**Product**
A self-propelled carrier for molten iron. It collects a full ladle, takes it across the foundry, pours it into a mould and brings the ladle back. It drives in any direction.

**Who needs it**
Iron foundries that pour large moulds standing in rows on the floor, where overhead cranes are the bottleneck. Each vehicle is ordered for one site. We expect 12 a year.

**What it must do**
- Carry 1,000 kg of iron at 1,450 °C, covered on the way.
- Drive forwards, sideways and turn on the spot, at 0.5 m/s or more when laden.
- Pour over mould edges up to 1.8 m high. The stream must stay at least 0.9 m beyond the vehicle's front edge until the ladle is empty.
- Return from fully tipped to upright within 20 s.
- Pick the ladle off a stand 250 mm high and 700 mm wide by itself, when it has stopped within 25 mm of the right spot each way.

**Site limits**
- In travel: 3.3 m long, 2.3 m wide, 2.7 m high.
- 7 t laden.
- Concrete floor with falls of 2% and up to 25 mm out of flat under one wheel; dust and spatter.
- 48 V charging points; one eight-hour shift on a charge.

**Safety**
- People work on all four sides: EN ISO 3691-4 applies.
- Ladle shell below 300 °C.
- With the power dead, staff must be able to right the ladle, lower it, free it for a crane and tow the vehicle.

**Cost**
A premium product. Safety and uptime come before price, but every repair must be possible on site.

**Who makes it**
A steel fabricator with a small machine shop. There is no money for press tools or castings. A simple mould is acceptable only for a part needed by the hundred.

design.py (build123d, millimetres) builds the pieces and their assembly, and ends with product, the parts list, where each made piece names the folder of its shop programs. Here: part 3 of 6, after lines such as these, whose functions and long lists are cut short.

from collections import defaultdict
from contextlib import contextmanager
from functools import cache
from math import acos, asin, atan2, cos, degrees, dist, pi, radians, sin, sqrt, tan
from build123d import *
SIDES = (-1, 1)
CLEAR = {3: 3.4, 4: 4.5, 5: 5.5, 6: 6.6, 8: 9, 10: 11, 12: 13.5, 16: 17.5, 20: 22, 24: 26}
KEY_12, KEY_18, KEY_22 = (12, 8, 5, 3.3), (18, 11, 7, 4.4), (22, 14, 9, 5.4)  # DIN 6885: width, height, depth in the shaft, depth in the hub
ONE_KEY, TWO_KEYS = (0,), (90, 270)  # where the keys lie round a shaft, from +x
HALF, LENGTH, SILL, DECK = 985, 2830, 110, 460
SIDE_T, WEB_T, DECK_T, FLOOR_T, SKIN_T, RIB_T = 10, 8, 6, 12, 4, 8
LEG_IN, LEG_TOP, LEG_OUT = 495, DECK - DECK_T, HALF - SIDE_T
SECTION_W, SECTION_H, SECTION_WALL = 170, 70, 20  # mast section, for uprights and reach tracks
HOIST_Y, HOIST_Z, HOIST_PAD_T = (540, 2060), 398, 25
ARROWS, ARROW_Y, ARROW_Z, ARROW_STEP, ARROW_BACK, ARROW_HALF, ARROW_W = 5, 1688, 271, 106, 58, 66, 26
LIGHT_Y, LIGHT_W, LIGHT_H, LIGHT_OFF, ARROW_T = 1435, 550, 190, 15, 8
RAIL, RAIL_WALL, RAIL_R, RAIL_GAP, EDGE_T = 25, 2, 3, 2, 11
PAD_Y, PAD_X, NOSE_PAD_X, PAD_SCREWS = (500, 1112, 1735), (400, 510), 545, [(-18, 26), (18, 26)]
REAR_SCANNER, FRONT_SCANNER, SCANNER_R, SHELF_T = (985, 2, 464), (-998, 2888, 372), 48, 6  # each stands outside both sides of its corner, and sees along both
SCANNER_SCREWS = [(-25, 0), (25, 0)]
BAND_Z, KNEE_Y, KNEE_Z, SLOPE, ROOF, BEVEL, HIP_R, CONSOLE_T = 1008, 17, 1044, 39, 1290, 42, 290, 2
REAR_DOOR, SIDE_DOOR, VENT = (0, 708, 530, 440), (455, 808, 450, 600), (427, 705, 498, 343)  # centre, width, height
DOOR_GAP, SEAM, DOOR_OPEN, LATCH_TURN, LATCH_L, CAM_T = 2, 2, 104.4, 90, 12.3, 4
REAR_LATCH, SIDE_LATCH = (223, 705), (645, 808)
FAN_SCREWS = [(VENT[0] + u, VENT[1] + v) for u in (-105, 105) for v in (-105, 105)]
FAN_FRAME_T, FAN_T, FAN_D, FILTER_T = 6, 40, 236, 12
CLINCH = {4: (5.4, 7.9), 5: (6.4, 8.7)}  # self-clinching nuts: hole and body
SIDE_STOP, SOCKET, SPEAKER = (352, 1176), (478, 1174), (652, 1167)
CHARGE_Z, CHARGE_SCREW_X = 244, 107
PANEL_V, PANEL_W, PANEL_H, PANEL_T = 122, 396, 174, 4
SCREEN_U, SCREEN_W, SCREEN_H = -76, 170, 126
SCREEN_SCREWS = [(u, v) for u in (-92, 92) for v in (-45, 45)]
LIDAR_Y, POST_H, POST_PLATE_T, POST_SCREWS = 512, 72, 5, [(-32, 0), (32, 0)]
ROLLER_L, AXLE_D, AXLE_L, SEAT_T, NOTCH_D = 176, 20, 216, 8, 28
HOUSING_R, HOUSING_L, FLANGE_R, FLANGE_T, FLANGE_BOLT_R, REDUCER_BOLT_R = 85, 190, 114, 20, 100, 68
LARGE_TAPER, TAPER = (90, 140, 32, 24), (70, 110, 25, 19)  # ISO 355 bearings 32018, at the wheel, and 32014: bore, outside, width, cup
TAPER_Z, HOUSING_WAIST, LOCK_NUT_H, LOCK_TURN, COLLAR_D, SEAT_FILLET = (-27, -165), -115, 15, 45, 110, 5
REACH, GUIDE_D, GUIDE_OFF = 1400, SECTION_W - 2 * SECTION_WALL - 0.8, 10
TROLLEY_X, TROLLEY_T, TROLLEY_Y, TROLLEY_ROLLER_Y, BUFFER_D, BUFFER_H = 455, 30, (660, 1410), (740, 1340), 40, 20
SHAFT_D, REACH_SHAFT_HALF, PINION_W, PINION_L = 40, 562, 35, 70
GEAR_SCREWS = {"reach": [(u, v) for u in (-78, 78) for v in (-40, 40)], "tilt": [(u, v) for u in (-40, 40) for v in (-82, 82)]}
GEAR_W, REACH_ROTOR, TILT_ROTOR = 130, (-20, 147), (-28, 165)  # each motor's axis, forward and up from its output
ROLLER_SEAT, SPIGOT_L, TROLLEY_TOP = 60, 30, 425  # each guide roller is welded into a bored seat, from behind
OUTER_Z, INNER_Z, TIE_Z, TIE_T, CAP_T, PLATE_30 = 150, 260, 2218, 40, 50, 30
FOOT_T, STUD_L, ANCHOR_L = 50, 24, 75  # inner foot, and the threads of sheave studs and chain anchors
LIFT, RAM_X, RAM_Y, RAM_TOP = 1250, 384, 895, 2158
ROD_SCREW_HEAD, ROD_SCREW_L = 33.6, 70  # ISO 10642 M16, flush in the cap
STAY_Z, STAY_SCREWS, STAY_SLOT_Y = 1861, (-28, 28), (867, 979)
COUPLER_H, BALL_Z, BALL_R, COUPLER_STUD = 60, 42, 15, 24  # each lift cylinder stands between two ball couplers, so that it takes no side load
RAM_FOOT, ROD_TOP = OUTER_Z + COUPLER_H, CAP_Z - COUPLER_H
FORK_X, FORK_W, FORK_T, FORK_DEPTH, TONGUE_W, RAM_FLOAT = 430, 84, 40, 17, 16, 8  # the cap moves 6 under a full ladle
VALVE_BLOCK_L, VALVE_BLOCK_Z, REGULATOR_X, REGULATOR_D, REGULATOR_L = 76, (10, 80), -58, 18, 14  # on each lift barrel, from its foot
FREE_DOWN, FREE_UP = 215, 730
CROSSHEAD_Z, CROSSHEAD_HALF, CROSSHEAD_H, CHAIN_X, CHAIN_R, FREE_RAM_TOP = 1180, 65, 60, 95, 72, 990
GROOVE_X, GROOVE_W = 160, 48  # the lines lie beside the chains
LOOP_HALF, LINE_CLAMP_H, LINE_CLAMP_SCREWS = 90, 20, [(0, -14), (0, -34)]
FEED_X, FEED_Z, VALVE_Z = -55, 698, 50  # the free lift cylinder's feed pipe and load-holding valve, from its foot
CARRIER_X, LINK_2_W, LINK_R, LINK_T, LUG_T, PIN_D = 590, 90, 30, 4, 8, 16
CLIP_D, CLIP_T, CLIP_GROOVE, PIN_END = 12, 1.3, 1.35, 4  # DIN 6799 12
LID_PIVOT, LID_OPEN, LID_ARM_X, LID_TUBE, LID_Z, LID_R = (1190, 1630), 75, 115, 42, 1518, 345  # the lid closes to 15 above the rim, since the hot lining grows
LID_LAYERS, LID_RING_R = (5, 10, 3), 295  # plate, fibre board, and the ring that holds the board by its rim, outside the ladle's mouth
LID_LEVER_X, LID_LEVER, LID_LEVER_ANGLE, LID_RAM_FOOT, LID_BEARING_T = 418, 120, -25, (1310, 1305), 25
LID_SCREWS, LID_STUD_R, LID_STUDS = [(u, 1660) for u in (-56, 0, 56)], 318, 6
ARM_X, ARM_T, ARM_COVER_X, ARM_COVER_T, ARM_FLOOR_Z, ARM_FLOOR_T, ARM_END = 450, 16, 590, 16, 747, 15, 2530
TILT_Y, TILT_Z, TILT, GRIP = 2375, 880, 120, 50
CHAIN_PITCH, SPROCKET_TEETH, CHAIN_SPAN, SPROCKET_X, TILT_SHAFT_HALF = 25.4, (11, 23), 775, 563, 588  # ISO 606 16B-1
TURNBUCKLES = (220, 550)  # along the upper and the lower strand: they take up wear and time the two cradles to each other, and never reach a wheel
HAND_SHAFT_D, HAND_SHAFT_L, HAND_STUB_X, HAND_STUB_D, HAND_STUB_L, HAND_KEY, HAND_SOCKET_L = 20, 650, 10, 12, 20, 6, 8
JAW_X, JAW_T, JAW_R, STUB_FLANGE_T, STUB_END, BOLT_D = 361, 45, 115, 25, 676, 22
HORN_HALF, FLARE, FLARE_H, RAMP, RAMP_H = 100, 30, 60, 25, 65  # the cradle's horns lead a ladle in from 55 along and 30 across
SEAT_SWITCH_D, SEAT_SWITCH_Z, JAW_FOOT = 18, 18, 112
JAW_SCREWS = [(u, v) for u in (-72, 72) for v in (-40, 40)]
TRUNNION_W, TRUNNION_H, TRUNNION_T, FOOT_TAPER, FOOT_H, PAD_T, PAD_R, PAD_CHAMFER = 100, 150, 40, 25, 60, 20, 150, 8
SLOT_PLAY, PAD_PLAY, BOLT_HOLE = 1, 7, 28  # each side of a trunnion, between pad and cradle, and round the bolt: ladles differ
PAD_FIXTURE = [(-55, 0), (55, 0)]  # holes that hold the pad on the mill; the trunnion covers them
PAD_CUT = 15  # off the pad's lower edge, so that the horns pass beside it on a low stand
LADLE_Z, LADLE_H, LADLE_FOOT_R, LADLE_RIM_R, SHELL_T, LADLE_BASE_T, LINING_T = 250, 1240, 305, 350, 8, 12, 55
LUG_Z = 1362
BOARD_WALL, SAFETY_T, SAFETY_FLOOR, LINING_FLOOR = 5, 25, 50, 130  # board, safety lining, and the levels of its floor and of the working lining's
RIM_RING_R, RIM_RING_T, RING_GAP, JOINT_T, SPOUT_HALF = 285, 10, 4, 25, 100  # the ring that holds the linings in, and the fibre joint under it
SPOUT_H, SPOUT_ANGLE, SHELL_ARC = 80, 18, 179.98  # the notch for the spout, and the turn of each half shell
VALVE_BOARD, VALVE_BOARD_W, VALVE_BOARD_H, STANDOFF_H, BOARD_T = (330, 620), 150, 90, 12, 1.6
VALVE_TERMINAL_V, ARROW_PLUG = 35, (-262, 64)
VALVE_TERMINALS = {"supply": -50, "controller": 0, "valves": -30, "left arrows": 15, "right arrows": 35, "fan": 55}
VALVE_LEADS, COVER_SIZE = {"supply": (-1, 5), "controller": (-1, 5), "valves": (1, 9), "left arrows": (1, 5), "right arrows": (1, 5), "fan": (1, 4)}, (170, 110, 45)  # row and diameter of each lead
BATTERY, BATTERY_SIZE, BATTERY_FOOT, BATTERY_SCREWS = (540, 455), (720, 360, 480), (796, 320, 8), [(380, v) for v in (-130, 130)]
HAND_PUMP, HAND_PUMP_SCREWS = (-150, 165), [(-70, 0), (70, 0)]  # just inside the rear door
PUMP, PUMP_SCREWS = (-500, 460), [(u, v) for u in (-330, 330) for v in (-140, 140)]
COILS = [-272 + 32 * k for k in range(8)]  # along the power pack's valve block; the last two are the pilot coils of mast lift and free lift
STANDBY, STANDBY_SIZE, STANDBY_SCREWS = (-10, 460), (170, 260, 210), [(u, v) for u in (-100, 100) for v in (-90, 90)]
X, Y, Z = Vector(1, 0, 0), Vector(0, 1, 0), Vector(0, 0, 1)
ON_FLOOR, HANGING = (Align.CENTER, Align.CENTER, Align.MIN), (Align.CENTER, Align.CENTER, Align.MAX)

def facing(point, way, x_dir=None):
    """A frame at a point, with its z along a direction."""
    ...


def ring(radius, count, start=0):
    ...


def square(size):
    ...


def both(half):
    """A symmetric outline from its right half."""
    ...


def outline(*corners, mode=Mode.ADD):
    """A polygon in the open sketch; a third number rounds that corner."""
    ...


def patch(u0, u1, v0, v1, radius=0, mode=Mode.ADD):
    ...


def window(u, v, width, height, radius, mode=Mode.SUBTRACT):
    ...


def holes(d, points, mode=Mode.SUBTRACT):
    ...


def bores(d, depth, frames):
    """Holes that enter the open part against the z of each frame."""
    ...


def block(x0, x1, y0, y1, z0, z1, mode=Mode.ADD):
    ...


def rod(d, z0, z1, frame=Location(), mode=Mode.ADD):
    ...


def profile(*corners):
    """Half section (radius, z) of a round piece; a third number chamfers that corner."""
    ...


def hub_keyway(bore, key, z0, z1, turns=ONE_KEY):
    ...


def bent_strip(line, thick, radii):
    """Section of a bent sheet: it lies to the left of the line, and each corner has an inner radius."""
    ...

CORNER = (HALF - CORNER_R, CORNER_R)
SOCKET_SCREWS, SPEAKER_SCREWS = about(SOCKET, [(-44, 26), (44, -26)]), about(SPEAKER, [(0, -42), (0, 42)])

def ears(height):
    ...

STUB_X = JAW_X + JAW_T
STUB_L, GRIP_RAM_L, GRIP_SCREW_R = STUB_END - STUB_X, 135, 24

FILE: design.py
def make_cradle():
    """The slot opens toward +x, which is upward on the robot. The ramp on the horns, at z = 0, meets the ladle's pad before its trunnion comes near."""
    half, floor = TRUNNION_W / 2 + SLOT_PLAY, -TRUNNION_H / 2
    flank = [(floor, half - FOOT_TAPER, 4), (floor + FOOT_H, half, 20), (JAW_R - FLARE_H, half, 20), (JAW_R, half + FLARE)]
    with BuildPart() as part:
        with BuildSketch():
            Circle(JAW_R)
            patch(0, JAW_R, -HORN_HALF, HORN_HALF, 8)
            patch(-JAW_R, -JAW_FOOT, -JAW_R, JAW_R, mode=Mode.SUBTRACT)
            outline(*[(u, -v, *radius) for u, v, *radius in reversed(flank)], *flank, mode=Mode.SUBTRACT)
            holes(12, [(v, u) for u, v in JAW_SCREWS])
        extrude(amount=JAW_T)
        with BuildSketch(Plane.XZ):
            outline((JAW_R - RAMP_H, 0), (JAW_R, 0), (JAW_R, RAMP))
        extrude(amount=JAW_R, both=True, mode=Mode.SUBTRACT)
        bores(SEAT_SWITCH_D, JAW_FOOT + floor, [facing((-JAW_FOOT, 0, SEAT_SWITCH_Z), -X)])
    return part.part


# ---------------------------------------------------------------- ladle

def ladle_r(z):
    return LADLE_FOOT_R + (LADLE_RIM_R - LADLE_FOOT_R) * (z - LADLE_Z) / LADLE_H


TAPER_ANGLE = atan2(LADLE_RIM_R - LADLE_FOOT_R, LADLE_H)
PAD_X_FACE = JAW_X - PAD_PLAY


SPOUT_Z = LADLE_Z + LADLE_H - SPOUT_H


def ladle_shell(side):
    """One of two halves, seamed at front and rear; its front corner is notched for the spout."""
    dr, dz = SHELL_T * cos(TAPER_ANGLE), SHELL_T * sin(TAPER_ANGLE)
    r, z = ladle_r(SPOUT_Z), SPOUT_Z - LADLE_Z
    with BuildPart() as part:
        revolve(profile((LADLE_FOOT_R - dr, dz), (LADLE_FOOT_R, 0), (LADLE_RIM_R, LADLE_H), (LADLE_RIM_R - dr, LADLE_H + dz)), revolution_arc=SHELL_ARC)
        notch = profile((r + dr, z - dz), (r + 2 * dr, LADLE_H + 10), (r - 2 * dr, LADLE_H + 10), (r - 2 * dr, z + 2 * dz))
        revolve(Rot(0, 0, SHELL_ARC * (side > 0) - SPOUT_ANGLE) * notch, revolution_arc=2 * SPOUT_ANGLE, mode=Mode.SUBTRACT)
    return part.part


def make_left_ladle_shell():
    return ladle_shell(-1)


def make_right_ladle_shell():
    return ladle_shell(1)


def shell_bore(height):
    return ladle_r(LADLE_Z + height) - SHELL_T / cos(TAPER_ANGLE)


RING_Z = LADLE_H - RIM_RING_T
SHOULDER_Z = RING_Z - JOINT_T


def make_rim_ring():
    """Welded into the mouth, it keeps the lining in when the ladle is tipped past level. It is open at the spout."""
    with BuildPart() as part:
        with BuildSketch():
            Circle(shell_bore(RING_Z) - 0.1)
            Circle(RIM_RING_R, mode=Mode.SUBTRACT)
            patch(-SPOUT_HALF - RING_GAP, SPOUT_HALF + RING_GAP, 0, LADLE_RIM_R, mode=Mode.SUBTRACT)
        extrude(amount=RIM_RING_T)
    return part.part


def make_ladle_base():
    with BuildPart() as part:
        with BuildSketch():
            Circle(LADLE_FOOT_R + 8)
            holes(12, ring(150, 4))
        extrude(amount=LADLE_BASE_T)
    return part.part


def make_trunnion_pad():
    with BuildPart() as part:
        revolve(profile((BOLT_HOLE / 2, 0), (PAD_R, 0), (PAD_R, PAD_T, PAD_CHAMFER), (BOLT_HOLE / 2, PAD_T)))
        low = PAD_CUT - PAD_R  # the lower edge lies toward -x
        with BuildSketch(Plane.XZ):
            outline((-PAD_R - 1, -1), (low, -1), (low, PAD_T - PAD_CHAMFER), (low + PAD_CHAMFER + 1, PAD_T + 1), (-PAD_R - 1, PAD_T + 1))
        extrude(amount=PAD_R, both=True, mode=Mode.SUBTRACT)
        bores(CLEAR[6], PAD_T, [Pos(u, v, PAD_T) for u, v in PAD_FIXTURE])
    return part.part


PAD_RIB_U = 100


def make_pad_rib():
    def wall(z):
        return sqrt((ladle_r(z) + 0.02) ** 2 - PAD_RIB_U ** 2)
    low, high = TILT_Z - 95, TILT_Z + 95
    with BuildPart() as part:
        with BuildSketch():
            outline((wall(low), low), (PAD_X_FACE - PAD_T, low), (PAD_X_FACE - PAD_T, high), (wall(high), high))
        extrude(amount=8)
    return part.part


def make_trunnion():
    """Its foot, toward -x, tapers to find the cradle."""
    top, half = TRUNNION_H / 2, TRUNNION_W / 2
    flank = [(-top, half - FOOT_TAPER, 10), (FOOT_H - top, half, 20), (top, half, 12)]
    with BuildPart() as part:
        with BuildSketch():
            outline(*[(u, -v, radius) for u, v, radius in reversed(flank)], *flank)
            holes(BOLT_HOLE, [(0, 0)])
        extrude(amount=TRUNNION_T)
    return part.part


def make_ladle_lug():
    def wall(z):
        return ladle_r(z) + 0.02, z
    eye = ladle_r(LUG_Z) + 32
    with BuildPart() as part:
        with BuildSketch():
            outline(wall(LUG_Z - 92), (eye - 20, LUG_Z - 92), (eye + 42, LUG_Z + 32, 30), wall(LUG_Z + 32))
            holes(28, [(eye, LUG_Z)])
        extrude(amount=20)
    return part.part


def make_ladle_lip():
    with BuildPart() as part:
        with BuildSketch():
            outline(*both([(130, 300), (40, LADLE_RIM_R + 75, 15)]))
            holes(2 * ladle_r(SPOUT_Z), [(0, 0)])
        extrude(amount=12)
    return part.part


# ---------------------------------------------------------------- bought parts

def make_screw(kind):
    standard, size = kind.split()
    d, length = (float(v) for v in size[1:].split("x"))
    with BuildPart() as part:
        rod(d, -length, 0)
        if standard == "ISO4762":
            top = d
            rod({3: 5.5, 4: 7, 5: 8.5, 6: 10, 8: 13, 10: 16}.get(d, 1.5 * d), 0, top)
        elif standard == "ISO7380":
            top, head = 0.55 * d, {4: 7.6, 5: 9.5, 6: 10.5, 8: 14}[d] / 2
            revolve(profile((0, 0), (head, 0), (head, 0.15 * top), (0.8 * head, 0.6 * top), (0.42 * head, top), (0, top)))
        else:
            top = 0
        with BuildSketch(Plane.XY.offset(top)):
            RegularPolygon((0.45 if standard == "ISO4762" else 0.3) * d, 6)
        extrude(amount=-0.45 * d, mode=Mode.SUBTRACT)
    return part.part


def make_rod_screw():
    with BuildPart() as part:
        revolve(profile((0, 0), (ROD_SCREW_HEAD / 2, 0), (8, 8 - ROD_SCREW_HEAD / 2), (8, -ROD_SCREW_L), (0, -ROD_SCREW_L)))
        with BuildSketch():
            RegularPolygon(5, 6, major_radius=False)
        extrude(amount=-5, mode=Mode.SUBTRACT)
    return part.part


def make_nut(d, flats, height):
    with BuildPart() as part:
        with BuildSketch():
            RegularPolygon(flats / 2, 6, major_radius=False)
            Circle(d / 2, mode=Mode.SUBTRACT)
        extrude(amount=height)
    return part.part


def make_locking_nut():
    with BuildPart() as part:
        add(make_nut(20, 30, 18))
        revolve(profile((10, 18), (14.1, 18), (12, 24), (10, 24)))
    return part.part


def make_clinch_nut(d):
    with BuildPart() as part:
        rod(CLINCH[d][0], -0.9, 0)
        rod(CLINCH[d][1], 0, 2)
        rod(d, -0.9, 2, mode=Mode.SUBTRACT)
    return part.part


def make_grommet(wall, width, height=0, radius=0):
    """A push-in liner for a cable way, round if it has no height; its collar lies on z = 0."""
    with BuildPart() as part:
        for grow, z0, z1, mode in ((3, 0, 2, Mode.ADD), (0.2, -wall, 0, Mode.ADD), (-2.5, -wall, 2, Mode.SUBTRACT)):
            with BuildSketch(Plane.XY.offset(z0)):
                if height:
                    RectangleRounded(width + 2 * grow, height + 2 * grow, radius + grow)
                else:
                    Circle(width / 2 + grow)
            extrude(amount=z1 - z0, mode=mode)
    return part.part


def make_edge_corner():
    with BuildPart() as part:
        with BuildSketch(Plane.XZ):
            outline((0, -10), (EDGE_T, -8, 6), (EDGE_T, 8, 6), (0, 10))
        revolve(revolution_arc=90)
    return part.part


def make_clip():
    with BuildPart() as part:
        with BuildSketch():
            Circle(11.5)
            holes(CLIP_D, [(0, 0)])
            patch(0, 12, -5.1, 5.1, mode=Mode.SUBTRACT)
        extrude(amount=CLIP_T)
    return part.part


def make_sleeve(bore, outer, z0, z1):
    with BuildPart() as part:
        rod(outer, z0, z1)
        rod(bore, z0, z1, mode=Mode.SUBTRACT)
    return part.part


def make_key(key, length):
    """It lies in a keyway on the +x side of a shaft along z, its underside on x = 0."""
    with BuildPart() as part:
        with BuildSketch(Plane(origin=(0, 0, 0), x_dir=Z, z_dir=X)):
            SlotOverall(length - 0.1, key[0] - 0.02)
        extrude(amount=key[1])
    return part.part


def make_needle_bearing():
    bore = AXLE_D / 2 + 0.02
    with BuildPart() as part:
        revolve(profile((bore, -20), (15, -20, 0.5), (15, 0), (17.5, 0), (17.5, 9.9, 0.5), (bore, 9.9)))
    return part.part


def raceway(bearing, z):
    return (bearing[0] + bearing[1]) / 4 - 1 + 0.16 * z


def make_taper_cone(bearing):
    bore, _, width, _ = bearing
    with BuildPart() as part:
        revolve(profile((bore / 2, 0, 1), (raceway(bearing, 0), 0), (raceway(bearing, width), width), (bore / 2, width, 2.2)))
    return part.part


def make_taper_cup(bearing):
    _, outer, _, width = bearing
    with BuildPart() as part:
        revolve(profile((raceway(bearing, 0) + 0.05, 0), (outer / 2, 0, 1), (outer / 2, width, 0.5), (raceway(bearing, width) + 0.05, width)))
    return part.part


def make_lock_nut():
    with BuildPart() as part:
        rod(85, 0, LOCK_NUT_H)
        rod(65, 0, LOCK_NUT_H, mode=Mode.SUBTRACT)
        with PolarLocations(42.5, 4):
            Box(6, 7, 2 * LOCK_NUT_H, mode=Mode.SUBTRACT)
        bores(4, 5, [Rot(0, 0, LOCK_TURN) * facing((42.5, 0, LOCK_NUT_H / 2), X)])
    return part.part


def make_shaft_seal():
    lip, rim = COLLAR_D / 2, LARGE_TAPER[1] / 2 + 0.15
    with BuildPart() as part:
        revolve(profile((lip, 8), (lip + 3.5, 3), (rim - 3, 9), (rim - 3, 0), (rim, 0, 0.5), (rim, 12), (lip + 1.5, 12)))
    return part.part


def make_grease_nipple():
    with BuildPart() as part:
        revolve(profile((0, -5.5), (5, -5.5, 0.5), (5, 0), (2.2, 0), (2.2, 6), (3.25, 7.5), (2, 10), (0, 10)))
        with BuildSketch():
            RegularPolygon(5.5, 6, major_radius=False)
        extrude(amount=3)
    return part.part


MOTOR_PLUGS, PLUG_TOP = ((-18, -355), (18, -398)), 72  # power and brake; encoder


def make_wheel_motor():
    """Reducer, servo, brake and encoder, behind the mounting face z = 0."""
    with BuildPart() as part:
        rod(157, -14, 0)
        rod(116, -175, -14)
        with BuildSketch(Plane.XY.offset(-175)):
            RectangleRounded(110, 110, 20)
        extrude(amount=-150)
        rod(104, -380, -325)
        rod(76, -415, -380)
        for u, z in MOTOR_PLUGS:
            rod(24, 20, PLUG_TOP, facing((u, 0, z), Y))
        lever = facing((20, 0, -335), Y)  # the brake's hand release stands under a hatch of the deck
        rod(8, 20, 62, lever)
        rod(14, 62, 76, lever)
        rod(60.1, -72, 0, mode=Mode.SUBTRACT)
        bores(CLEAR[10], 14, [Pos(u, v, 0) for u, v in ring(REDUCER_BOLT_R, 4)])
    return part.part

def make_hollow_output(length, collar=0, turns=ONE_KEY):
    with BuildPart() as part:
        rod(60, -length - collar, 0)
        rod(SHAFT_D, -length - collar, 0, mode=Mode.SUBTRACT)
        hub_keyway(SHAFT_D, KEY_12, -length - collar, 0, turns)
        if collar:
            bores(8, 14, [facing((-30, 0, -length - collar / 2), -X)])
    return part.part


def make_worm_motor(which, half, low, motor_d, motor_l, rotor):
    """A two-stage worm gearbox and a braked servo; it is mounted by the face z = 0, and y is up."""
    (ahead, rise), tail = rotor, -GEAR_W - motor_l - 70
    with BuildPart() as part:
        with BuildSketch():
            RectangleRounded(2 * half, 2 * low, 28)
        extrude(amount=-GEAR_W)
        with BuildSketch(Plane.XY.offset(-10)):
            patch(ahead - motor_d / 2 - 5, ahead + motor_d / 2 + 5, low - 10, rise + motor_d / 2 + 3, 15)
        extrude(amount=-GEAR_W + 20)
        rod(motor_d, -GEAR_W - motor_l, -GEAR_W + 10, Pos(rotor))
        rod(motor_d - 25, tail, -GEAR_W - motor_l, Pos(rotor))
        block(ahead - motor_d / 2 - 18, ahead, rise - 22, rise + 22, -GEAR_W - motor_l + 10, -GEAR_W - motor_l + 70)
        if which == "tilt":  # the stub of its push-in hand drive, with a flat
            end = HAND_STUB_X - ARM_X - HAND_STUB_L
            rod(HAND_STUB_D - 0.04, end, tail, Pos(rotor))
            block(ahead - 6, ahead + 6, rise + HAND_STUB_D / 2 - 1.5, rise + HAND_STUB_D / 2, end, end + HAND_STUB_L - 2, Mode.SUBTRACT)
        else:  # brake release lever, and a hexagon on the rotor for a socket
            rod(10, 0, motor_d / 2 + 45, facing((*rotor, tail + 55), X))
            with BuildSketch(Plane((*rotor, tail))):
                RegularPolygon(8.5, 6, major_radius=False)
            extrude(amount=-25)
        rod(60.1, -GEAR_W, 0, mode=Mode.SUBTRACT)
        bores(12, 26, [Pos(u, v, 0) for u, v in GEAR_SCREWS[which]])
    return part.part


def make_flange_housing(unit):
    bore, size, bolts, flange, length, hole, height = unit
    with BuildPart() as part:
        with BuildSketch():
            RectangleRounded(size, size, (size - bolts) / 2)
            holes(hole, square(bolts))
        extrude(amount=flange)
        rod(bolts + 2, flange, height)
        rod(bore + 16.1, 0, length, mode=Mode.SUBTRACT)
        rod(bore + 26.1, 8, height - 8, mode=Mode.SUBTRACT)
    return part.part


def make_flange_insert(unit):
    bore, length, height = unit[0], unit[4], unit[6]
    with BuildPart() as part:
        rod(bore + 16, 0, length)
        rod(bore + 26, 8.05, height - 8.05)
        rod(bore, 0, length, mode=Mode.SUBTRACT)
        bores(8, 12, [facing((-bore / 2 - 8, 0, length - 7.5), -X)])
    return part.part


GUIDE_L = GUIDE_OFF + SECTION_H - SECTION_WALL - 0.3


def stud_head(length):
    """Half section of collar, journal and cover, which all studs share."""
    return [(40, 0), (40, 8), (30, 8), (30, length - 10), (36, length - 10), (36, length - 3)]


def make_roller_stud(length):
    """A key in the hexagon socket of its cover draws it tight."""
    with BuildPart() as part:
        revolve(profile((0, -STUD_L), (12, -STUD_L, 1.5), (12, 0), *stud_head(length), (16, length - 3), (16, length, 1), (0, length)))
        with BuildSketch(Plane.XY.offset(length)):
            RegularPolygon(8.5, 6, major_radius=False)
        extrude(amount=-14, mode=Mode.SUBTRACT)
    return part.part


def make_guide_stud():
    """The side roller's axis lies along x. A square on the collar's flats sets it to the travel, and the weld fills the spigot's chamfer."""
    spigot = ROLLER_SEAT / 2 - 0.015
    with BuildPart() as part:
        revolve(profile((0, -SPIGOT_L), (spigot, -SPIGOT_L, 7), (spigot, 0), *stud_head(GUIDE_L), (0, GUIDE_L - 3)))
        for side in SIDES:
            block(*sorted((side * 37, side * 41)), -20, 20, 0, 8, Mode.SUBTRACT)
        rod(40, -12, 12, facing((0, 0, GUIDE_L - 20), X))
    return part.part


def make_guide_ring():
    with BuildPart() as part:
        revolve(profile((30.03, 8.05), (44, 8.05), (44, 14), (GUIDE_D / 2, 14, 3), (GUIDE_D / 2, GUIDE_L - 5, 3), (37, GUIDE_L - 5), (37, GUIDE_L - 10.05), (30.03, GUIDE_L - 10.05)))
    return part.part


HOSE_GROOVES, CHAIN_GROOVES = [(14, 34), (42, 62)], [(14, 46), (GROOVE_X - CROSSHEAD_HALF - GROOVE_W / 2, GROOVE_X - CROSSHEAD_HALF + GROOVE_W / 2)]


def make_sheave_wheel(length, grooves, tread=CHAIN_R - 11, rim=CHAIN_R - 4):
    face = length - 3
    with BuildPart() as part:
        revolve(profile((30.03, 8.05), (rim, 8.05, 1), *[p for a, b in grooves for p in ((rim, a), (tread, a), (tread, b), (rim, b))], (rim, face, 1), (54, face), (52, face - 6),
                        (37, face - 6), (37, length - 10.05), (30.03, length - 10.05)))
    return part.part


def make_line_clamp():
    """Its foot lies on a tie, whose edge is y = 0; rubber jaws in the window grip the lines."""
    with BuildPart() as part:
        with BuildSketch():
            patch(-16, 16, -45, 88, 3)
            patch(-9.5, 9.5, 21, 84, 3, Mode.SUBTRACT)
            holes(CLEAR[6], LINE_CLAMP_SCREWS)
        extrude(amount=LINE_CLAMP_H)
    return part.part


def make_buffer():
    with BuildPart() as part:
        rod(BUFFER_D, 0, BUFFER_H)
        rod(8, -14, 0)
    return part.part


def barrel(outer, bore, plunger, z0, z1, cap=30):
    rod(outer, z0, z1)
    rod(bore + 0.1, z0 + cap, z1 - cap, mode=Mode.SUBTRACT)
    rod(plunger + 0.1, z1 - cap, z1 + 50, mode=Mode.SUBTRACT)


def make_lift_barrel():
    """The block at its foot holds the load-holding valve and the regulator, between the bore and every hose."""
    top, stay = RAM_TOP - RAM_FOOT, STAY_Z - RAM_FOOT
    with BuildPart() as part:
        rod(90, top - 92, top - 30)
        rod(80, stay - FORK_T / 2, stay + FORK_T / 2)
        block(0, FORK_X + FORK_DEPTH - RAM_X - 6, -TONGUE_W / 2, TONGUE_W / 2, stay - FORK_T / 2, stay + FORK_T / 2)
        block(0, 56, -10, 10, top - 92, top - 50)
        block(-VALVE_BLOCK_L, 0, -14, 14, *VALVE_BLOCK_Z)
        barrel(72, 56, 40, 0, top, 40)
        bores(16, 32, [facing((0, 0, 0), -Z)])
        bores(REGULATOR_D, REGULATOR_L + 3, [Pos(REGULATOR_X, 0, VALVE_BLOCK_Z[1])])
    return part.part


def make_lift_rod():
    piston = RAM_TOP - 40 - LIFT - ROD_TOP
    with BuildPart() as part:
        rod(40, piston, 0)
        rod(56, piston - 60, piston)
        bores(16, 34, [Location()])
    return part.part


def make_coupler_socket():
    """It is screwed against the face z = 0."""
    with BuildPart() as part:
        revolve(profile((0, 0), (20, 0, 1), (20, COUPLER_H - 9, 1), (0, COUPLER_H - 9)))
        with Locations((0, 0, BALL_Z)):
            Sphere(BALL_R + 0.03, mode=Mode.SUBTRACT)
        bores(16, 23, [facing((0, 0, 0), -Z)])
    return part.part


def make_coupler_ball():
    with BuildPart() as part:
        revolve(profile((0, BALL_Z), (9, BALL_Z), (9, COUPLER_H - 7), (20, COUPLER_H - 7), (20, COUPLER_H), (8, COUPLER_H), (8, COUPLER_H + COUPLER_STUD, 1), (0, COUPLER_H + COUPLER_STUD)))
        with Locations((0, 0, BALL_Z)):
            Sphere(BALL_R)
        for side in SIDES:
            block(*sorted((side * 18, side * 21)), -20, 20, COUPLER_H - 7, COUPLER_H, Mode.SUBTRACT)
    return part.part


def make_regulator():
    """A cartridge: oil goes in freely, and comes out at the set rate whatever the load, even with the hose off."""
    with BuildPart() as part:
        rod(REGULATOR_D, -REGULATOR_L, 22)
        with BuildSketch():
            RegularPolygon(11, 6, major_radius=False)
        extrude(amount=10)
    return part.part


def make_free_barrel():
    """Feed and pilot pipes lead down its side to the load-holding valve and the regulator."""
    with BuildPart() as part:
        block(FEED_X - 15, 0, -25, 25, VALVE_Z - 35, VALVE_Z + 35)
        block(FEED_X - 15, 0, -12, 36, FEED_Z - 22, FEED_Z + 22)
        rod(14, VALVE_Z, FEED_Z, Pos(FEED_X, 10))
        rod(6, VALVE_Z, FEED_Z, Pos(FEED_X - 6, 21))
        barrel(90, 75, 50, 0, FREE_RAM_TOP - INNER_Z, 40)
        bores(16, 32, [facing((0, 0, 0), -Z)])
        bores(14, 15, [facing((FEED_X, -25, VALVE_Z), -Y)])
        bores(REGULATOR_D, REGULATOR_L + 3, [facing((FEED_X - 15, 0, VALVE_Z), -X)])
    return part.part


SENSOR_L = 58


def make_pressure_sensor():
    with BuildPart() as part:
        rod(14, -12, 0)
        with BuildSketch():
            RegularPolygon(9.5, 6, major_radius=False)
        extrude(amount=8)
        rod(19, 8, SENSOR_L - 12)
        rod(12, SENSOR_L - 12, SENSOR_L)
    return part.part


def make_free_rod():
    piston = FREE_RAM_TOP - 40 - FREE_UP / 2 - (CROSSHEAD_Z - CROSSHEAD_H / 2)
    with BuildPart() as part:
        rod(50, piston, 0)
        rod(75, piston - (FREE_RAM_TOP - INNER_Z - 80 - (FREE_UP + FREE_DOWN) / 2), piston)
        bores(16, 34, [Location()])
    return part.part


def clevis(way, throat):
    """A fork about the x axis, its stem along z that way."""
    with BuildSketch(Plane.YZ) as cheek:
        outline((-17, -17 * way, 15), (17, -17 * way, 15), (17, (throat + 8) * way), (-17, (throat + 8) * way))
        holes(PIN_D + 0.2, [(0, 0)])
    extrude(cheek.sketch, 21, both=True)
    block(-10.5, 10.5, -20, 20, *sorted((-20 * way, throat * way)), Mode.SUBTRACT)


LID_TIP = (LID_PIVOT[0] + LID_LEVER * cos(radians(LID_LEVER_ANGLE)), LID_PIVOT[1] + LID_LEVER * sin(radians(LID_LEVER_ANGLE)))
LID_TIP_OPEN = (LID_PIVOT[0] + LID_LEVER * cos(radians(LID_LEVER_ANGLE + LID_OPEN)), LID_PIVOT[1] + LID_LEVER * sin(radians(LID_LEVER_ANGLE + LID_OPEN)))
LID_RAM_L = dist(LID_TIP, LID_RAM_FOOT)
LID_STROKE = dist(LID_TIP_OPEN, LID_RAM_FOOT) - LID_RAM_L


def make_lid_barrel():
    with BuildPart() as part:
        clevis(1, 24)
        barrel(36, 25, 16, 32, 64 + LID_STROKE, 10)
    return part.part


def make_lid_rod():
    with BuildPart() as part:
        clevis(-1, 48)
        rod(16, 54 - LID_RAM_L, -56)
        rod(25, 42 - LID_RAM_L, 54 - LID_RAM_L)
    return part.part


def make_grip_barrel():
    with BuildPart() as part:
        rod(58, 0, 12)
        rod(34.9, -GRIP_RAM_L + 1, 0)
        rod(28.1, -100, -100 + GRIP + 20, mode=Mode.SUBTRACT)
        rod(BOLT_D + 0.1, -GRIP_RAM_L, -100, mode=Mode.SUBTRACT)
        bores(CLEAR[5], 12, [Pos(u, v, 12) for u, v in ring(GRIP_SCREW_R, 2, 90)])
    return part.part


def make_grip_bolt():
    tip = STUB_X + 1 - GRIP - STUB_END
    with BuildPart() as part:
        revolve(profile((0, tip), (BOLT_D / 2, tip, 3), (BOLT_D / 2, -100), (14, -100), (14, -80), (0, -80)))
    return part.part


def sprocket_r(teeth):
    return CHAIN_PITCH / 2 / sin(pi / teeth)


def make_sprocket(teeth, bore, key, hub, z0, z1):
    radius = sprocket_r(teeth)
    with BuildPart() as part:
        with BuildSketch(Plane.XY.offset(-8)):
            Polygon(*[p for k in range(teeth) for p in (ring(radius - 4, 1, 360 * (k - 0.2) / teeth)[0], ring(radius - 8, 1, 360 * k / teeth)[0], ring(radius - 4, 1, 360 * (k + 0.2) / teeth)[0],
                                                        ring(radius + 6, 1, 360 * (k + 0.42) / teeth)[0], ring(radius + 6, 1, 360 * (k + 0.58) / teeth)[0])], align=None)
        extrude(amount=16)
        rod(2 * radius - 21, -13, 13)
        rod(hub, z0, z1)
        rod(bore, z0, z1, mode=Mode.SUBTRACT)
        hub_keyway(bore, key, z0, z1, TWO_KEYS)
        bores(8, hub / 2 - 5, [facing((-hub / 2, 0, z0 + 7), -X)])
    return part.part


def make_tilt_chain():
    """From the small wheel at the origin along x; the teeth run between its side plates."""
    def loop(grow):
        small, large = (sprocket_r(teeth) + grow for teeth in SPROCKET_TEETH)
        lean = asin((large - small) / CHAIN_SPAN)
        a, b = Vector(-sin(lean), cos(lean)) * small, Vector(CHAIN_SPAN, 0) + Vector(-sin(lean), cos(lean)) * large
        with BuildSketch() as band:
            with BuildLine():
                Line(a, b)
                ThreePointArc(b, (CHAIN_SPAN + large, 0), (b.X, -b.Y))
                Line((b.X, -b.Y), (a.X, -a.Y))
                ThreePointArc((a.X, -a.Y), (-small, 0), a)
            make_face()
        return band.sketch
    with BuildPart() as part:
        extrude(loop(10.5), 13, both=True)
        extrude(loop(7), 8.5, both=True, mode=Mode.SUBTRACT)
        extrude(loop(-10.4), 13, both=True, mode=Mode.SUBTRACT)
        small, large = (sprocket_r(teeth) for teeth in SPROCKET_TEETH)
        lean = degrees(asin((large - small) / CHAIN_SPAN))
        for side, place in zip((1, -1), TURNBUCKLES):
            buckle = Rot(0, 0, side * lean) * facing((place, side * small, 0), X)
            rod(28, -80, 80, buckle)
            with BuildSketch(Plane(buckle)):
                RegularPolygon(15, 6, major_radius=False)
            extrude(amount=45, both=True)
    return part.part


SEAT_SWITCH_TAIL = 28


def make_seat_switch():
    """Its lock nut bears on z = 0; its face lies 1 under the cradle's floor."""
    with BuildPart() as part:
        rod(SEAT_SWITCH_D, TRUNNION_H / 2 + 1 - JAW_FOOT, SEAT_SWITCH_TAIL - 10)
        with BuildSketch():
            RegularPolygon(12, 6, major_radius=False)
        extrude(amount=4)
        rod(12, 0, SEAT_SWITCH_TAIL)
    return part.part


def make_chain_anchor():
    with BuildPart() as part:
        block(-16, 16, -14, 14, 0, 55)
        block(-8, 8, -14, 14, 22, 55, Mode.SUBTRACT)
        rod(12, -16, 16, facing((0, 0, 40), X))
        rod(20, -ANCHOR_L, 0)
    return part.part


def make_hoist_ring():
    """Its bolt lies along z, and the link hangs toward -y."""
    with BuildPart() as part:
        rod(24, -SIDE_T - HOIST_PAD_T, 0)
        revolve(profile((0, 0), (31, 0), (31, 8), (27, 8), (29, 42, 5), (0, 42)))
        block(-17, 17, -48, 0, 9, 41)
        with BuildSketch(Plane.XY.offset(17)):
            with Locations((0, -88)):
                SlotOverall(128, 66, rotation=90)
                SlotOverall(98, 36, rotation=90, mode=Mode.SUBTRACT)
        link = extrude(amount=16, mode=Mode.PRIVATE)
        add(link.fillet(6, link.edges().filter_by(Plane.XY)))
    return part.part


def make_hoist_head():
    with BuildPart() as part:
        with BuildSketch(Plane.XY.offset(42)):
            RegularPolygon(26, 6)
            RegularPolygon(10, 6, mode=Mode.SUBTRACT)
        extrude(amount=14)
    return part.part


def make_scanner():
    """Safety laser scanner; its back is toward +y."""
    with BuildPart() as part:
        revolve(profile((0, 0), (SCANNER_R - 1, 0, 2), (SCANNER_R - 1, 46, 2), (0, 46)))
        revolve(profile((0, 72), (SCANNER_R - 1, 72, 1), (SCANNER_R - 1, 84, 3), (0, 84)))
        block(-24, 24, 28, SCANNER_R + 8, 20, 78)
        with BuildSketch(Plane.XZ.offset(SCANNER_R - 6)):
            window(0, 24, 34, 14, 4, Mode.ADD)
        extrude(amount=6, mode=Mode.SUBTRACT)
        bores(7, 3, [Pos(side * 38, 0, 46) for side in SIDES])
        bores(5, 14, [facing((u, v, 0), -Z) for u, v in SCANNER_SCREWS])
    return part.part


def make_scanner_window():
    with BuildPart() as part:
        revolve(profile((0, 46), (27, 46), (22, 72), (0, 72)))
    return part.part


def make_lidar():
    with BuildPart() as part:
        revolve(profile((0, 0), (53, 0, 2), (53, 84, 3), (40, 84), (40, 118), (46, 118), (46, 142, 3), (0, 142)))
        with Locations((0, 0, 8)), PolarLocations(53, 12, 15):
            Box(4, 5, 68, align=ON_FLOOR, mode=Mode.SUBTRACT)
        block(-20, 20, 0, 68, 50, 80)
        bores(6, 18, [facing((u, v, 0), -Z) for u, v in POST_SCREWS])
    return part.part


def make_button(head, height, neck, collar=29):
    """A 22 mm panel device; the panel's face is z = 0."""
    with BuildPart() as part:
        rod(22, -48, 0)
        revolve(profile((0, 0), (collar / 2, 0), (collar / 2, 4), (neck / 2, 4), (neck / 2, height * 0.55), (head / 2, height * 0.55), (head / 2, height, height * 0.2), (0, height)))
    return part.part


def make_stop_collar():
    with BuildPart() as part:
        revolve(profile((14.5, 0), (23, 0), (23, 10, 3), (11, 10), (11, 4), (14.5, 4)))
    return part.part


ISOLATOR_DEPTH, KNOB_Z, KNOB_STUD = 62, 29, 12


def make_isolator():
    """It comes through the console from behind; the console's face is z = 0."""
    with BuildPart() as part:
        block(-32, 32, -32, 32, -ISOLATOR_DEPTH, -CONSOLE_T)
        rod(22, -CONSOLE_T, 8)
        rod(18, 8, KNOB_Z)
        rod(8, KNOB_Z, KNOB_Z + KNOB_STUD)
    return part.part


def make_isolator_knob():
    with BuildPart() as part:
        revolve(profile((4, 0), (25, 0, 2), (25, 23, 10), (0, 23), (0, KNOB_STUD + 2), (4, KNOB_STUD + 2)))
    return part.part


def make_screen():
    with BuildPart() as part:
        block(-SCREEN_W / 2, SCREEN_W / 2, -SCREEN_H / 2, SCREEN_H / 2, -40, PANEL_T)
        block(-97, 97, -55, 55, -6, 0)
        bores(CLEAR[4], 6, [Pos(u, v, 0) for u, v in SCREEN_SCREWS])
    return part.part


REMOTE_KNOBS = [(-111, -8, 70), (-111, 24, 70)]  # on each side; the first is the stop button


def make_remote():
    with BuildPart() as part:
        with BuildSketch():
            RectangleRounded(222, 140, 30)
        extrude(amount=98)
        fillet(part.edges().filter_by(Plane.XY), 12)
        with BuildSketch(Plane.XY.offset(48)):
            RectangleRounded(226, 144, 32)
            RectangleRounded(219, 137, 28.5, mode=Mode.SUBTRACT)
        extrude(amount=2, mode=Mode.SUBTRACT)
        for x, y, z in (REMOTE_KNOBS + [(-x, y, z) for x, y, z in REMOTE_KNOBS])[1:]:
            rod(20, 0, 12, facing((x, y, z), (x, 0, 0)))
    return part.part


def make_remote_guard():
    with BuildPart() as part:
        with BuildSketch(Plane.XY.offset(98)):
            RectangleRounded(190, 108, 16)
        extrude(amount=4)
        rod(22, 102, 114)
        for side in SIDES:
            rod(14, 102, 132, Pos(side * 55, 0))
            block(*sorted((side * 111, side * 124)), -48, -26, 25, 70)
            block(*sorted((side * 90, side * 117)), -44, -30, 98, 102)
            block(*sorted((side * 111, side * 117)), -44, -30, 70, 98)
        with BuildLine():
            FilletPolyline((-121, -36, 50), (-121, -72, 125), (-110, 35, 152), (110, 35, 152), (121, -72, 125), (121, -36, 50), radius=24)
        with BuildSketch(Plane(origin=(-121, -36, 50), z_dir=(0, -36, 75))):
            Circle(8)
        sweep()
        rod(21, -48, 48, facing((0, 35, 152), X))  # the grip
    return part.part


def make_remote_stop():
    with BuildPart() as part:
        revolve(profile((0, 0), (8, 0), (8, 7), (13, 7), (13, 17, 3), (0, 17)))
    return part.part


def make_charge_contact():
    with BuildPart() as part:
        block(-130, 130, -16, 16, 16, 22.5)
        block(-130, 130, -20, 20, 12, 16)
    return part.part


def make_charge_plate():
    with BuildPart() as part:
        with BuildSketch():
            Rectangle(354, 168)
        with BuildSketch(Plane.XY.offset(22)):
            Rectangle(270, 112)
        loft()
        for side in SIDES:
            add(Pos(0, side * 36) * make_charge_contact(), mode=Mode.SUBTRACT)
            for v in (-18, 18):
                with BuildSketch(Plane.XZ.offset(v)) as seam:
                    outline((side * 135, 21), (side * 173, 1), (side * 177, 1), (side * 177, 22), (side * 135, 22))
                extrude(seam.sketch, 0.75, both=True, mode=Mode.SUBTRACT)
        screws = [Pos(side * CHARGE_SCREW_X, 0, 22) for side in SIDES]
        bores(CLEAR[8], 22, screws)
        bores(16, 10, screws)
    return part.part


def make_latch():
    with BuildPart() as part:
        with BuildSketch():
            RectangleRounded(30, 98, 4)
        extrude(amount=6)
        rod(22, -12, 0)
        rod(12.1, -12, 6, mode=Mode.SUBTRACT)
    return part.part


def make_latch_handle():
    with BuildPart() as part:
        with BuildSketch(Plane.XY.offset(6.1)):
            RectangleRounded(24, 92, 4)
        extrude(amount=8)
        rod(12, -LATCH_L, 8)
        block(-4, 4, -4, 4, -LATCH_L - CAM_T + 0.2, 0)
        bores(6, 12, [facing((0, 0, -LATCH_L - CAM_T + 0.2), -Z)])
    return part.part


def make_latch_cam():
    """A cranked tongue on the handle's square; it grips behind the skin."""
    grip, low = -SKIN_T - 0.4, -LATCH_L - CAM_T
    with BuildPart() as part:
        with BuildSketch(Plane.XZ):
            bent_strip([(-10, low), (22, low), (22, grip - CAM_T), (48, grip - CAM_T)], CAM_T, [1, 1])
        extrude(amount=10, both=True)
        block(-4, 4, -4, 4, low, 0, Mode.SUBTRACT)
    return part.part


HINGE_PIN = (-22, -9)  # from the edge of the opening and the inner face of the skin


def make_hinge_leaf():
    """The fixed leaf of a concealed hinge: the skin's inner face is z = 0, the opening toward +x, the pin along y."""
    x, z = HINGE_PIN
    with BuildPart() as part:
        for side in SIDES:
            block(x - 8, x + 8, *sorted((side * 10.2, side * 22)), z - 8, 0)
        rod(6, -22, 22, facing((x, 0, z), Y))
    return part.part


def make_hinge_neck():
    x, z = HINGE_PIN
    with BuildPart() as part:
        with BuildSketch(Plane.XZ):
            bent_strip([(x - 3, z), (x - 3, z - 34), (24, z - 34), (24, -6)], 6, [6, 6])
            patch(16, 50, -6, 0)
            holes(14, [HINGE_PIN], Mode.ADD)
            holes(6.1, [HINGE_PIN])
        extrude(amount=10, both=True)
    return part.part


def make_socket():
    with BuildPart() as part:
        with BuildSketch():
            RectangleRounded(108, 72, 8)
            holes(CLEAR[4], [(u - SOCKET[0], v - SOCKET[1]) for u, v in SOCKET_SCREWS])
        extrude(amount=4)
        rod(50, 4, 16, Pos(-16, -4))
        for v in (-4, 18):
            rod(16, 4, 10, Pos(27, v))
        block(-33, 33, -20, 20, -35, 0)
    return part.part


def make_speaker():
    with BuildPart() as part:
        with BuildSketch():
            RectangleRounded(62, 98, 12)
            holes(CLEAR[4], [(0, side * 42) for side in SIDES])
        extrude(amount=4)
        rod(60, 4, 36)
    return part.part


def make_fan():
    """It draws through the mat in its skirt, and keeps the body under a slight pressure: air only leaves by the floor's ways."""
    with BuildPart() as part:
        with BuildSketch():
            RectangleRounded(250, 250, 10)
            holes(FAN_D, [(0, 0)])
            holes(CLEAR[4], [(u - VENT[0], v - VENT[1]) for u, v in FAN_SCREWS])
            holes(100, [(0, 0)], Mode.ADD)
            with PolarLocations(82, 7):
                Rectangle(76, 34, rotation=8)
        extrude(amount=FAN_T)
        rod(FAN_D + 8, -LIGHT_OFF, 0)
        rod(FAN_D, -LIGHT_OFF, 0, mode=Mode.SUBTRACT)
        with Locations((0, 0, FILTER_T - LIGHT_OFF)), PolarLocations(0, 4, angular_range=180):
            Box(FAN_D + 4, 4, LIGHT_OFF - FILTER_T, align=ON_FLOOR)
    return part.part


def make_filter_mat():
    with BuildPart() as part:
        rod(FAN_D, 0, FILTER_T)
    return part.part


def make_board_cover():
    """Its gasket seats on the mounting plate, round the valve board; each lead comes in through a gland."""
    width, height, depth = COVER_SIZE
    with BuildPart() as part:
        with BuildSketch():
            RectangleRounded(width, height, 6)
        extrude(amount=depth)
        with BuildSketch():
            Rectangle(60, height + 32)
            holes(CLEAR[5], ears(height))
        extrude(amount=3)
        block(3 - width / 2, width / 2 - 3, 3 - height / 2, height / 2 - 3, 0, depth - 3, Mode.SUBTRACT)
        for name, (row, d) in VALVE_LEADS.items():
            gland = Pos(VALVE_TERMINALS[name], row * VALVE_TERMINAL_V, depth)
            rod(d + 9, 0, 12, gland)
            rod(d, -3, 12, gland, Mode.SUBTRACT)
    return part.part


def make_control(width, height, depth, rows=SIDES):
    """A boxed unit with two ears, and its plugs on the front."""
    with BuildPart() as part:
        block(-width / 2, width / 2, -height / 2, height / 2, 0, depth)
        with BuildSketch():
            Rectangle(min(width, 60), height + 32)
            holes(CLEAR[5], ears(height))
        extrude(amount=3)
        for row in rows:
            block(-width / 2 + 8, width / 2 - 8, row * height / 4 - 8, row * height / 4 + 8, depth, depth + 12)
    return part.part


def make_battery():
    width, depth, height = BATTERY_SIZE
    with BuildPart() as part:
        block(-width / 2, width / 2, -depth / 2, depth / 2, 0, height)
        with BuildSketch():
            Rectangle(*BATTERY_FOOT[:2])
            holes(CLEAR[10], BATTERY_SCREWS)
        extrude(amount=BATTERY_FOOT[2])
        block(-width / 2 + 20, -width / 2 + 130, -60, 60, height, height + 30)
    return part.part


def make_power_pack():
    with BuildPart() as part:
        with BuildSketch():
            Rectangle(700, 320)
            holes(CLEAR[10], PUMP_SCREWS)
        extrude(amount=8)
        block(-305, -15, -160, 160, 8, 330)
        block(-15, 55, -85, 85, 8, 260)
        rod(170, 55, 305, facing((0, 0, 130), X))
        rod(60, 330, 360, Pos(-265, -80))
        rod(40, 0, 6, facing((-305, -80, 250), -X))
        rod(85, 330, 420, Pos(-110, -80))
        block(-290, -30, -20, 80, 330, 400)
        for u in COILS:
            rod(30, 400, 462, Pos(u, 30))
    return part.part


def make_hand_pump():
    """A lever socket and the selector on top, and the two lowering knobs toward the door."""
    with BuildPart() as part:
        with BuildSketch():
            Rectangle(165, 60)
            holes(CLEAR[8], HAND_PUMP_SCREWS)
        extrude(amount=8)
        block(-55, 55, -30, 30, 8, 62)
        rod(24, 0, 70, facing((25, 20, 66), -Y))
        for side in SIDES:
            rod(30, 0, 24, facing((side * 28, -30, 30), -Y))
        rod(30, 62, 74, Pos(-28, 0))
        block(-32, -24, -24, 15, 74, 86)
    return part.part


def make_standby_supply():
    width, depth, height = STANDBY_SIZE
    with BuildPart() as part:
        block(-width / 2, width / 2, -depth / 2, depth / 2, 0, height)
        with BuildSketch():
            Rectangle(width + 60, depth - 40)
            holes(CLEAR[8], STANDBY_SCREWS)
        extrude(amount=8)
        block(-60, 60, -20, 20, height, height + 20)
    return part.part


ENCODER_H = {"Wire encoder": 88, "Long wire encoder": 118}


def make_wire_encoder(height, screws):
    with BuildPart() as part:
        with BuildSketch():
            patch(-56, 56, min(screws[0][1] - 12, -25), 25)
            holes(CLEAR[6], screws)
        extrude(amount=4)
        block(-36, 36, -25, 25, 4, height - 12)
        rod(12, height - 12, height)
    return part.part


def make_standoff():
    with BuildPart() as part:
        with BuildSketch():
            RegularPolygon(2.75, 6, major_radius=False)
        extrude(amount=STANDOFF_H)
        rod(3, -5, 0)
        bores(3, 7, [Pos(0, 0, STANDOFF_H)])
    return part.part


def make_lid_blanket():
    """Its middle comes down through the ring, so that only refractory faces the iron."""
    with BuildPart() as part:
        with BuildSketch():
            Circle(LID_R - 14)
            with PolarLocations(LID_STUD_R + 10, LID_STUDS):
                SlotCenterToCenter(20, 28, mode=Mode.SUBTRACT)
        extrude(amount=LID_LAYERS[1])
        rod(2 * LID_RING_R - 4, -LID_LAYERS[2], 0)
    return part.part


def spout(mode):
    with BuildSketch(Plane.XY.offset(LADLE_H)) as plan:
        outline(*both([(SPOUT_HALF, 260), (SPOUT_HALF, 345), (45, LADLE_RIM_R + 95)]))
    extrude(plan.sketch, 1 - SPOUT_H, mode=mode)


def lining_wall(height, depth):
    return shell_bore(height) - depth, height


def ladle_layer(depths, floors):
    """A cup between two depths under the shell's bore and two levels over its base."""
    with BuildPart() as part:
        revolve(profile((0, floors[0]), lining_wall(floors[0], depths[0]), lining_wall(SHOULDER_Z, depths[0]), lining_wall(SHOULDER_Z, depths[1]), lining_wall(floors[1], depths[1]), (0, floors[1])))
        spout(Mode.SUBTRACT)
    return part.part


def make_ladle_insulation():
    """With iron at 1450 deg C its face settles at 950, and the shell at 270."""
    return ladle_layer((0.5, BOARD_WALL), (0, BOARD_WALL))


def make_safety_lining():
    """It takes the wall from 1270 to 950 deg C, so that iron in a crack of the working lining freezes in it."""
    return ladle_layer((BOARD_WALL, BOARD_WALL + SAFETY_T), (BOARD_WALL, SAFETY_FLOOR))


def make_expansion_joint():
    """The hot linings grow 9 more than the shell, and squeeze it by a third."""
    with BuildPart() as part:
        with BuildSketch():
            Circle(shell_bore(SHOULDER_Z) - 0.5)
            Circle(RIM_RING_R - RING_GAP + 0.5, mode=Mode.SUBTRACT)
            patch(-SPOUT_HALF - 0.5, SPOUT_HALF + 0.5, 0, LADLE_RIM_R, mode=Mode.SUBTRACT)
        extrude(amount=JOINT_T)
    return part.part


def make_ladle_lining():
    """Cast round a former; the rim ring holds it by its shoulder, through the fibre joint. Its spout lies on the steel lip, so that the iron touches only refractory."""
    back, face, neck = BOARD_WALL + SAFETY_T, BOARD_WALL + SAFETY_T + LINING_T, RIM_RING_R - RING_GAP
    with BuildPart() as part:
        revolve(profile((0, SAFETY_FLOOR), lining_wall(SAFETY_FLOOR, back), lining_wall(SHOULDER_Z, back), (neck, SHOULDER_Z), (neck, LADLE_H), lining_wall(LADLE_H, face),
                        (*lining_wall(LINING_FLOOR, face), 30), (0, LINING_FLOOR)))
        spout(Mode.ADD)
        with BuildSketch(Plane.XZ):
            outline((0, LADLE_H - 55), (78, LADLE_H + 5), (-78, LADLE_H + 5))
        extrude(amount=-2 * LADLE_RIM_R, mode=Mode.SUBTRACT)
    return part.part


# ---------------------------------------------------------------- the robot, in its order of assembly

PLACES, BODIES, JOINS, JOINTS, BENCHES = defaultdict(list), defaultdict(list), [], [], [[]]
SCREW_KINDS = {"Cap screw": "ISO4762", "Button screw": "ISO7380", "Set screw": "ISO4026"}  # screws and studs go in with thread locker


def along(frame, local=Z):
    return (frame * Pos(local)).position - frame.position


def numbers(vector):
    return [round(v, 5) for v in vector]


def copy(piece, frame, body, **joins):
    """One more copy of a piece; each keyword names a join, and the copies at its other side."""
    PLACES[piece].append(frame)
    name = f"{piece}-{len(PLACES[piece])}"
    BODIES[body].append(name)
    JOINS.extend([name, other, kind] for kind, others in joins.items() for other in ([others] if isinstance(others, str) else others))
    return name


def step(names, *moves, **more):
    """A step of assembly; the moves lead from the place outward."""
    way = {"path": [numbers(m) for m in moves]} if len(moves) > 1 else {"from": numbers(moves[0].normalized()), "travel": round(moves[0].length)} if moves else {}
    BENCHES[-1].append({"put": names, **way, **more})
    return names


def put(piece, frame, body, *moves, **joins):
    return step([copy(piece, frame, body, **joins)], *moves)[0]


@contextmanager
def bench(name):
    """What is put inside is built aside, and goes in later as @name."""
    BENCHES.append([])
    yield
    steps = BENCHES.pop()
    BENCHES[-1].append({"group": name, "steps": steps})


@contextmanager
def unit(name, *moves):
    with bench(name):
        yield
    step(["@" + name], *moves)


def screws(piece, frames, body, *onward):
    """Screws that go in side by side, against the z of their frames."""
    return step([copy(piece, frame, body) for frame in frames], along(frames[0]) * (int(piece.rpartition("x")[2]) + 20), *onward)


def at(frame, points, z=0):
    return [frame * Pos(u, v, z) for u, v in points]


def from_behind(frame, points, z=0):
    return [frame * Pos(u, v, z) * Rot(180, 0, 0) for u, v in points]


def joint(name, kind, on, frame, moves=None, **more):
    JOINTS.append({"name": name, "type": kind, "on": on, "moves": moves or name, "at": numbers(frame.position), "axis": numbers(along(frame)), **more})


def hand_of(side):
    return "left" if side < 0 else "right"


PADS = [facing((side * HALF, y, SILL - RAIL), Z, Y * side) for side in SIDES for y in PAD_Y] + [Pos(side * x, 0, SILL - RAIL) for side in SIDES for x in PAD_X]
PADS += [facing((side * NOSE_PAD_X, LENGTH, SILL - RAIL), Z, -X) for side in SIDES]
LIGHTS = {side: facing((side * LEG_OUT, LIGHT_Y, ARROW_Z), X * side) for side in SIDES}
FLANKS = {side: facing((side * HALF, 0, 0), X * side, Y * side) for side in SIDES}  # outer faces of the sides; u runs along y * side
REAR = facing((0, 0, 0), -Y)
DOORS = {"rear": (REAR, REAR_DOOR, REAR_LATCH), "side": (FLANKS[1], SIDE_DOOR, SIDE_LATCH)}
CORNER_SCANNER = facing(REAR_SCANNER, Z, (Vector(*CORNER) - Vector(*REAR_SCANNER[:2])).normalized().cross(Z))
NOSE_SCANNER = Pos(FRONT_SCANNER) * Rot(0, 0, -135)


def beside(pad, rear, flanks, noses):
    """Of the pieces at the rear, on each flank and at each nose, the one where this bumper pad lies."""
    y, right = pad.position.Y, pad.position.X > 0
    return rear if y < 1 else list(noses if y > LENGTH - 1 else flanks)[right]
